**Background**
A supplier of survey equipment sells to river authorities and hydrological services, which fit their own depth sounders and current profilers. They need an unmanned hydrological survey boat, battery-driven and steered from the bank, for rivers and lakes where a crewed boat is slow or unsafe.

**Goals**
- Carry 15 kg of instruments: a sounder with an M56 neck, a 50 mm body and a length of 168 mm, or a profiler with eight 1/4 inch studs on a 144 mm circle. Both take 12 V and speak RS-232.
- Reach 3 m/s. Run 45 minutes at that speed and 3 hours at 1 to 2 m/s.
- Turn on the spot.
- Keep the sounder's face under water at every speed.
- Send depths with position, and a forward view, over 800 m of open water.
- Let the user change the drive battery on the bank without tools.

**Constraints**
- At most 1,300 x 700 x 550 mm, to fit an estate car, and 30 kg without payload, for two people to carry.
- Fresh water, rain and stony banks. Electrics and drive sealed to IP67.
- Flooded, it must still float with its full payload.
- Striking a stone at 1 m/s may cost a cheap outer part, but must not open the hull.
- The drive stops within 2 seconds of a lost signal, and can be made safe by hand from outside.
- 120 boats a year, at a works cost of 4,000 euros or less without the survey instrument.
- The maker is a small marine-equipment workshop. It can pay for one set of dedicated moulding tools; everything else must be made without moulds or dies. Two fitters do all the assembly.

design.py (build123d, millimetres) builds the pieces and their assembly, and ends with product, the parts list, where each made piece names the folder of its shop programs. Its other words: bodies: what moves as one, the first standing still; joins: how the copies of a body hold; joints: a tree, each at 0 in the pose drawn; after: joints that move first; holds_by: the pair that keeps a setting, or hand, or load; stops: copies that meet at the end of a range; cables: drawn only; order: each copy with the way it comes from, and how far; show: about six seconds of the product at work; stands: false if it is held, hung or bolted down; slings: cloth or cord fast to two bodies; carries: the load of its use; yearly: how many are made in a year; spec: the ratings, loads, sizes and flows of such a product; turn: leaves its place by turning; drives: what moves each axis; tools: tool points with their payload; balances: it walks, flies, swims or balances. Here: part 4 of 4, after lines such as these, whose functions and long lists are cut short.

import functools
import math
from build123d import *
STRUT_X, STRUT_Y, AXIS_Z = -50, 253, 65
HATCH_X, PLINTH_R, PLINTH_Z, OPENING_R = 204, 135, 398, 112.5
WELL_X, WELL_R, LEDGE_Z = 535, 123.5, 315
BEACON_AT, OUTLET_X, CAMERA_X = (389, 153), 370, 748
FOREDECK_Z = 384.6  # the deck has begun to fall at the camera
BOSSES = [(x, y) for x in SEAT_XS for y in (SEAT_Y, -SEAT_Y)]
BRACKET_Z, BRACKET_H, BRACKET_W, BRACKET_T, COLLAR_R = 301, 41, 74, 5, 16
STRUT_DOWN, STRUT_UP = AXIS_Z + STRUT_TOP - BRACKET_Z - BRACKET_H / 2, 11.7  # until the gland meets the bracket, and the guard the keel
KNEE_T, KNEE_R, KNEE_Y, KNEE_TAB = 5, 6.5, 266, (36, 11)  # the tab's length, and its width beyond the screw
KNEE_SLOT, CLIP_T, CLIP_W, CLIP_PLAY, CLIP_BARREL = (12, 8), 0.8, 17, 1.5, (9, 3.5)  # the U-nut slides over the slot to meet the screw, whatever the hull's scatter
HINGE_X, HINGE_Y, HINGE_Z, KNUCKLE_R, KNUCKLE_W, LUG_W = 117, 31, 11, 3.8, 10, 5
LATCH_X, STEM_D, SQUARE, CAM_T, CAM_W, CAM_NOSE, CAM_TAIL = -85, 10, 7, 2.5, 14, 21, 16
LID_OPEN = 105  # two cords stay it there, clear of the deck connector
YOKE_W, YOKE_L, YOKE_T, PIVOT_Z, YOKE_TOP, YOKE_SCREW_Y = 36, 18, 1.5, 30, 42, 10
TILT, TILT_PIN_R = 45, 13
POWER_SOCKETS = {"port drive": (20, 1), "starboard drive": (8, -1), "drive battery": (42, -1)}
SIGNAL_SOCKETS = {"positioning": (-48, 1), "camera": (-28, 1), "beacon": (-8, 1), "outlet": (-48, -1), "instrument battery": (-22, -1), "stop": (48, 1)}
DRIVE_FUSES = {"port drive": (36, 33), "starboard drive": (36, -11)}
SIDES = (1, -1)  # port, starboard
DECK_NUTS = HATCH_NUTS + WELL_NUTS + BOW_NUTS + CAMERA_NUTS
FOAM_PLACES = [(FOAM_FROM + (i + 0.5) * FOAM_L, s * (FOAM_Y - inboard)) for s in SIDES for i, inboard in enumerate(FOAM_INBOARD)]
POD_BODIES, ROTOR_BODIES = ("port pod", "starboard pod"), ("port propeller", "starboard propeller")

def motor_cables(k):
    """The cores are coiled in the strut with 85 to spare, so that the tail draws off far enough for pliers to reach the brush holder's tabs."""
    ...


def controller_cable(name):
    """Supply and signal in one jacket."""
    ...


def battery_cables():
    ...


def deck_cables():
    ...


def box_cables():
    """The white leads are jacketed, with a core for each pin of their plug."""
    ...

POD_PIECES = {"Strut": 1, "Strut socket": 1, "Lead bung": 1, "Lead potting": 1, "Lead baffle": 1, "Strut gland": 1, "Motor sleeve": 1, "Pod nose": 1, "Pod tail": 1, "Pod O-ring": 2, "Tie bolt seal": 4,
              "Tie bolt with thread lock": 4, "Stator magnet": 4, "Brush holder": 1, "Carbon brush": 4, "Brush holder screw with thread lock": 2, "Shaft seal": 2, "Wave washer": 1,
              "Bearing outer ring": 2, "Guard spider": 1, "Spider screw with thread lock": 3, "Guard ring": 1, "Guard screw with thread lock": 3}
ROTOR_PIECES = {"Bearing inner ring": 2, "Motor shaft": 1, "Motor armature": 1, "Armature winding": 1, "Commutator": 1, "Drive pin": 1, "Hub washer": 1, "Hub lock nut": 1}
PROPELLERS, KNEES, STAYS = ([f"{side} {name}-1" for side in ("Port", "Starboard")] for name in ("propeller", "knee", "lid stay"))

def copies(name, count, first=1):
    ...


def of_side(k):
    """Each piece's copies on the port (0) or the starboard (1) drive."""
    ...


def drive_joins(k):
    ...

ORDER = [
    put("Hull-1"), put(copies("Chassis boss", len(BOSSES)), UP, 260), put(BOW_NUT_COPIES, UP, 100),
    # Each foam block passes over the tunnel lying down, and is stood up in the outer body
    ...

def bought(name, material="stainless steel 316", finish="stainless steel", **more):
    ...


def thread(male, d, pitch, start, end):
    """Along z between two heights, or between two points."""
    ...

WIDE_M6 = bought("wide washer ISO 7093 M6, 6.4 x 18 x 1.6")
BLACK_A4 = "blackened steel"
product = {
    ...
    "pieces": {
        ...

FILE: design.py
        "Knee nut": bought("U-nut clip M6 with a threaded barrel, for a 5 mm panel", "stainless spring steel 301", threads=[thread(False, 6, 1, -KNEE_T, -KNEE_T - CLIP_T - CLIP_BARREL[1])]),
        "Backing plate screw": bought("ISO10642 M4x10"),  # bedded in sealant, as is the next
        "Backing strip screw": bought("ISO10642 M3x10"),
        "Handle screw seal": bought("bonded sealing washer M6 x 18, stainless with EPDM face", finish=BLACK_A4),
        "Bracket screw seal": bought("bonded sealing washer M6, stainless with NBR lip", finish=BLACK_A4),
        "Clamp bolt": bought("ISO4762 M5x30", finish=BLACK_A4),
        "Clamp lock nut": bought("ISO7040 M5", finish=BLACK_A4),
        "Tie bolt with thread lock": bought("ISO4762 M4x70"),
        "Tie bolt seal": bought("bonded sealing washer M4, stainless with NBR lip", grams=0.2),
        "Brush holder screw with thread lock": bought("ISO7380 M3x8"),
        "Board screw": bought("ISO7380 M3x8"),
        "Drive pin": bought("ISO2338 3x24"),
        "Hinge pin": bought("knurled hinge pin 3 x 20, stainless"),
        "Hub washer": WIDE_M6,
        "Hub lock nut": bought("ISO7040 M6"),
        "Spider screw with thread lock": bought("ISO10642 M4x16"),
        "Guard screw with thread lock": bought("ISO10642 M3x10"),
        "Hatch screw": bought("ISO10642 M4x16", finish=BLACK_A4),  # bedded in sealant, as are the next two
        "Bow plate screw": bought("ISO10642 M4x16", finish=BLACK_A4),
        "Instrument plate screw": bought("ISO10642 M4x16", finish=BLACK_A4),
        "Latch washer": bought("ISO7089 M4"),
        "Latch screw": bought("ISO7380 M4x8"),  # with thread lock
        "Heat plate screw": bought("ISO7380 M6x12"),  # with thread lock, as are the tray's and the box's
        "Heat plate washer": WIDE_M6,
        "Tray screw": bought("ISO10642 M4x10"),
        "Aerial nut": bought("ISO4035 M6"),
        "Camera spring washer": bought("DIN137 M4", finish=BLACK_A4),
        "Camera clamp screw": bought("ISO7380 M4x8", finish=BLACK_A4),
        "Controller screw with thread lock": bought("ISO7380 M4x8"),
        "Camera bracket screw": bought("ISO7380 M4x12"),
        "Box screw": bought("ISO7380 M4x8"),
        "Cover screw": bought("ISO7380 M4x12"),
        "Board insert": {"bought": "INSERT M3x5"},
        "Cover insert": {"bought": "INSERT M4x8"},
    },
    "bodies": {
        "hull": ["Hull-1"],
        **{POD_BODIES[k]: [c for name in POD_PIECES for c in of_side(k)[name]] for k in (0, 1)},
        **{ROTOR_BODIES[k]: [PROPELLERS[k], *[c for name in ROTOR_PIECES for c in of_side(k)[name]]] for k in (0, 1)},
        "lid": ["Hatch lid-1", "Latch O-ring-1"],
        "latch": ["Latch handle-1", "Latch cam-1", "Latch washer-1", "Latch screw-1"],
        "camera": ["Camera-1", *copies("Camera spring washer", 2), *copies("Camera clamp screw", 2)],
    },
    "joins": [
        *drive_joins(0), *drive_joins(1),
        *[[name, "Hull-1", "weld"] for name in copies("Chassis boss", len(BOSSES))],  # spin-welded on their seats, straight down through the hatch
        *[[name, "Hull-1", "crimp"] for name in copies("Deck rivet nut", len(DECK_NUTS)) + copies("Pad rivet nut", 4)],
        *[[name, "Control box-1", "press"] for name in copies("Board insert", 4) + copies("Cover insert", 4)],
        *[[name, "Hatch frame-1", "press"] for name in copies("Hinge pin", 2)],
        *[[f"Motor plug-{i}", f"Speed controller-{i}", "press"] for i in (1, 2)], ["Battery plug-1", "Drive battery-1", "press"],  # they latch, and are pulled by hand, as are the next two
        *[[f"{kind} plug-{i + 1}", f"{kind} socket-{i + 1}", "press"] for kind, sockets in (("Power", POWER_SOCKETS), ("Signal", SIGNAL_SOCKETS)) for i in range(len(sockets))],
        ["Sounder plug-1", "Echo sounder-1", "press"],
        *[[name, "Instrument battery-1", "press"] for name in copies("Battery receptacle", 2)],  # sprung on the tabs
        ["Battery fuse-1", "Instrument battery-1", "glue"],  # a self-adhesive hook-and-loop pad
        *[[name, "Hull-1", "snap"] for name in copies("Foam block", len(FOAM_PLACES))],  # its tongue catches under the shoulder
        ["Bow eye-1", "Bow plate-1", "weld"],  # TIG, from below
        ["Lid seal-1", "Hatch frame-1", "glue"],  # self-adhesive
        *[[stay, name, "tie"] for stay in STAYS for name in ("Hatch frame-1", "Hatch lid-1")],
        *[[name, "Control box-1", "glue"] for name in ("Receiver-1", "Satellite receiver-1", "Data radio-1")],  # foam tape
    ],
    "joints": [
        *[{"name": name, "type": "turn-slide", "on": "hull", "moves": POD_BODIES[k], "at": [STRUT_X, SIDES[k] * STRUT_Y, BRACKET_Z], "axis": [0, 0, 1],
           "range": {"slide": [-STRUT_DOWN, STRUT_UP], "turn": [-180, 180]}, "holds_by": [f"Transom bracket-{k + 1}", f"Strut-{k + 1}"]} for k, name in enumerate(("port strut", "starboard strut"))],
        *[{"name": name, "type": "hinge", "on": POD_BODIES[k], "moves": name, "at": [STRUT_X, SIDES[k] * STRUT_Y, AXIS_Z], "axis": [1, 0, 0]} for k, name in enumerate(ROTOR_BODIES)],
        {"name": "hatch", "type": "hinge", "on": "hull", "moves": "lid", "at": [HATCH_X + HINGE_X, 0, PLINTH_Z + HINGE_Z], "axis": [0, 1, 0], "range": [0, LID_OPEN], "after": {"latch": 90}, "holds_by": "hand"},
        {"name": "latch", "type": "hinge", "on": "lid", "moves": "latch", "at": [HATCH_X + LATCH_X, 0, PLINTH_Z], "axis": [0, 0, 1], "range": [0, 90], "holds_by": ["Latch O-ring-1", "Latch handle-1"]},
        {"name": "camera tilt", "type": "hinge", "on": "hull", "moves": "camera", "at": [CAMERA_X, 0, FOREDECK_Z + PIVOT_Z], "axis": [0, 1, 0], "range": [-TILT, TILT], "holds_by": ["Camera spring washer-1", "Camera bracket-1"]},
    ],
    "stops": [
        *[{"joint": "latch", "at": at, "between": ["Latch cam-1", "Hatch lid-1"]} for at in (0, 90)],
        *[{"joint": "camera tilt", "at": s * TILT, "between": ["Camera-1", "Camera bracket-1"]} for s in SIDES],
    ],
    "slings": [[stay, "hull", "lid"] for stay in STAYS],
    "drives": [{"joint": name, "by": [f"Stator magnet-{4 * k + 1}", f"Motor armature-{k + 1}"], "rated": 0.7, "peak": 1.6, "speed": 21000} for k, name in enumerate(ROTOR_BODIES)],
    "tools": [{"on": "Instrument plate-1", "at": [WELL_X, 0, LEDGE_Z], "payload_kg": 15}],
    "balances": True,  # it floats
    # Drive rail, 25.2 V (29.4 when full), 25 A at top speed and 57 A for two seconds: lithium battery, 60 A plugs, 6 mm2 cable, screw terminals on the board. From there each drive has its own
    # 25 A fuse, 30 A relay and 2 milliohm shunt, then 4 mm2 to its 40 A speed controller, motor plug, orange cable of 2.5 mm2 and brushes. The microcontroller holds each motor to 24 V,
    # to 12.5 A on average and to 28.6 A for two seconds, and drops the relay of one that stalls. A resistor charges the controllers before the relays close.
    # Thrust: ahead it is ramped over 3 s, and the current is held to 7 A at rest, rising with the boat's speed to 12.5 A, so that the two propellers push with 70 N at most, the bow rises
    # no more than 7 degrees and the sounder stays 55 deep. The peak is let through only astern, to stop or to shed weed, and to turn on the spot.
    # Logic rail, 25.2 V, 0.3 A: from the battery's terminal through a fuse of its own and the main switch to the beacon's output, the 5 V converter and the stop button, so that
    # the boat keeps its radios, its light and the other drive when a drive's fuse blows. Switching off drops both relays.
    # Stop: the button in the well, by its own cable and socket, breaks the supply of both relays' coils and of the charging resistor. It is pressed to carry, launch and recover the boat.
    # Plugs on the board: each kind of two-pole lead has a series of its own, so that none goes on another's header: stop button XA, beacon ZH, controllers' signals PH, switches VH, instrument battery NV.
    # Kill channel: a second microcontroller closes the coils' common return only while the receiver's third channel says run, whatever the first one does. Both re-arm only with the sticks centred.
    # 5 V rail, 0.3 A: receiver with its satellite, data radio, GNSS module and the 3.3 V regulator.
    # 3.3 V rail, 30 mA: both microcontrollers, RS-232 transceiver and current amplifiers, at the level of the radios' and the GNSS module's lines; a signal pair to each speed controller, in the jacket of its supply.
    # Instrument rail, 12 V, 5 A at most: lead-acid battery, 7.5 A fuse beside its terminal, coded plug (the charger takes it, and the battery stays in the boat), board (5 A fuse,
    # diode against reversal), instrument switch, camera and deck connector, black cable, echo sounder.
    # Survey data: the deck connector's six poles are two for 12 V, two for ground, and RS-232 both ways. The microcontroller reads the depths of sounder or profiler on one serial port,
    # adds position, heading and tilt from the second, and sends them ashore on the third, by the data radio, to be logged there.
    "cables": [*motor_cables(0), *motor_cables(1), *map(controller_cable, DRIVE_FUSES), *battery_cables(), *deck_cables(), *box_cables()],
    "order": ORDER,
    "show": [
        {"move": {"latch": 90}, "seconds": 0.4}, {"move": {"hatch": LID_OPEN}, "seconds": 0.7}, {"light": True, "seconds": 0.3}, {"move": {"hatch": 0}, "seconds": 0.6}, {"move": {"latch": 0}, "seconds": 0.3},
        {"move": {"port strut.slide": -18, "starboard strut.slide": -18, "camera tilt": 15}, "seconds": 0.6},
        {"move": {"port propeller": -1440, "starboard propeller": 1440}, "seconds": 2, "steady": True},  # ahead
        {"move": {"port propeller": -2160, "starboard propeller": 720, "camera tilt": 0}, "seconds": 1.2, "steady": True},  # a turn on the spot
    ],
    "carries": [{"on": ["Instrument plate-1"], "newtons": 150}],
    "stands": False,  # nothing holds it: it floats, with no floor under its pods; ashore it rests on both guards and the keel
    # The pods are sealed for lasting immersion. In the cabin, whose hatch keeps out spray and waves, the control box, controllers, plugs and terminals are each sealed to IP67
    "spec": {"size": [1142, 636, 460], "grams": 26500, "volts": 25.2, "watts": 620, "run_hours": 0.75, "ip": 67, "use": "outdoor, wet"},
}
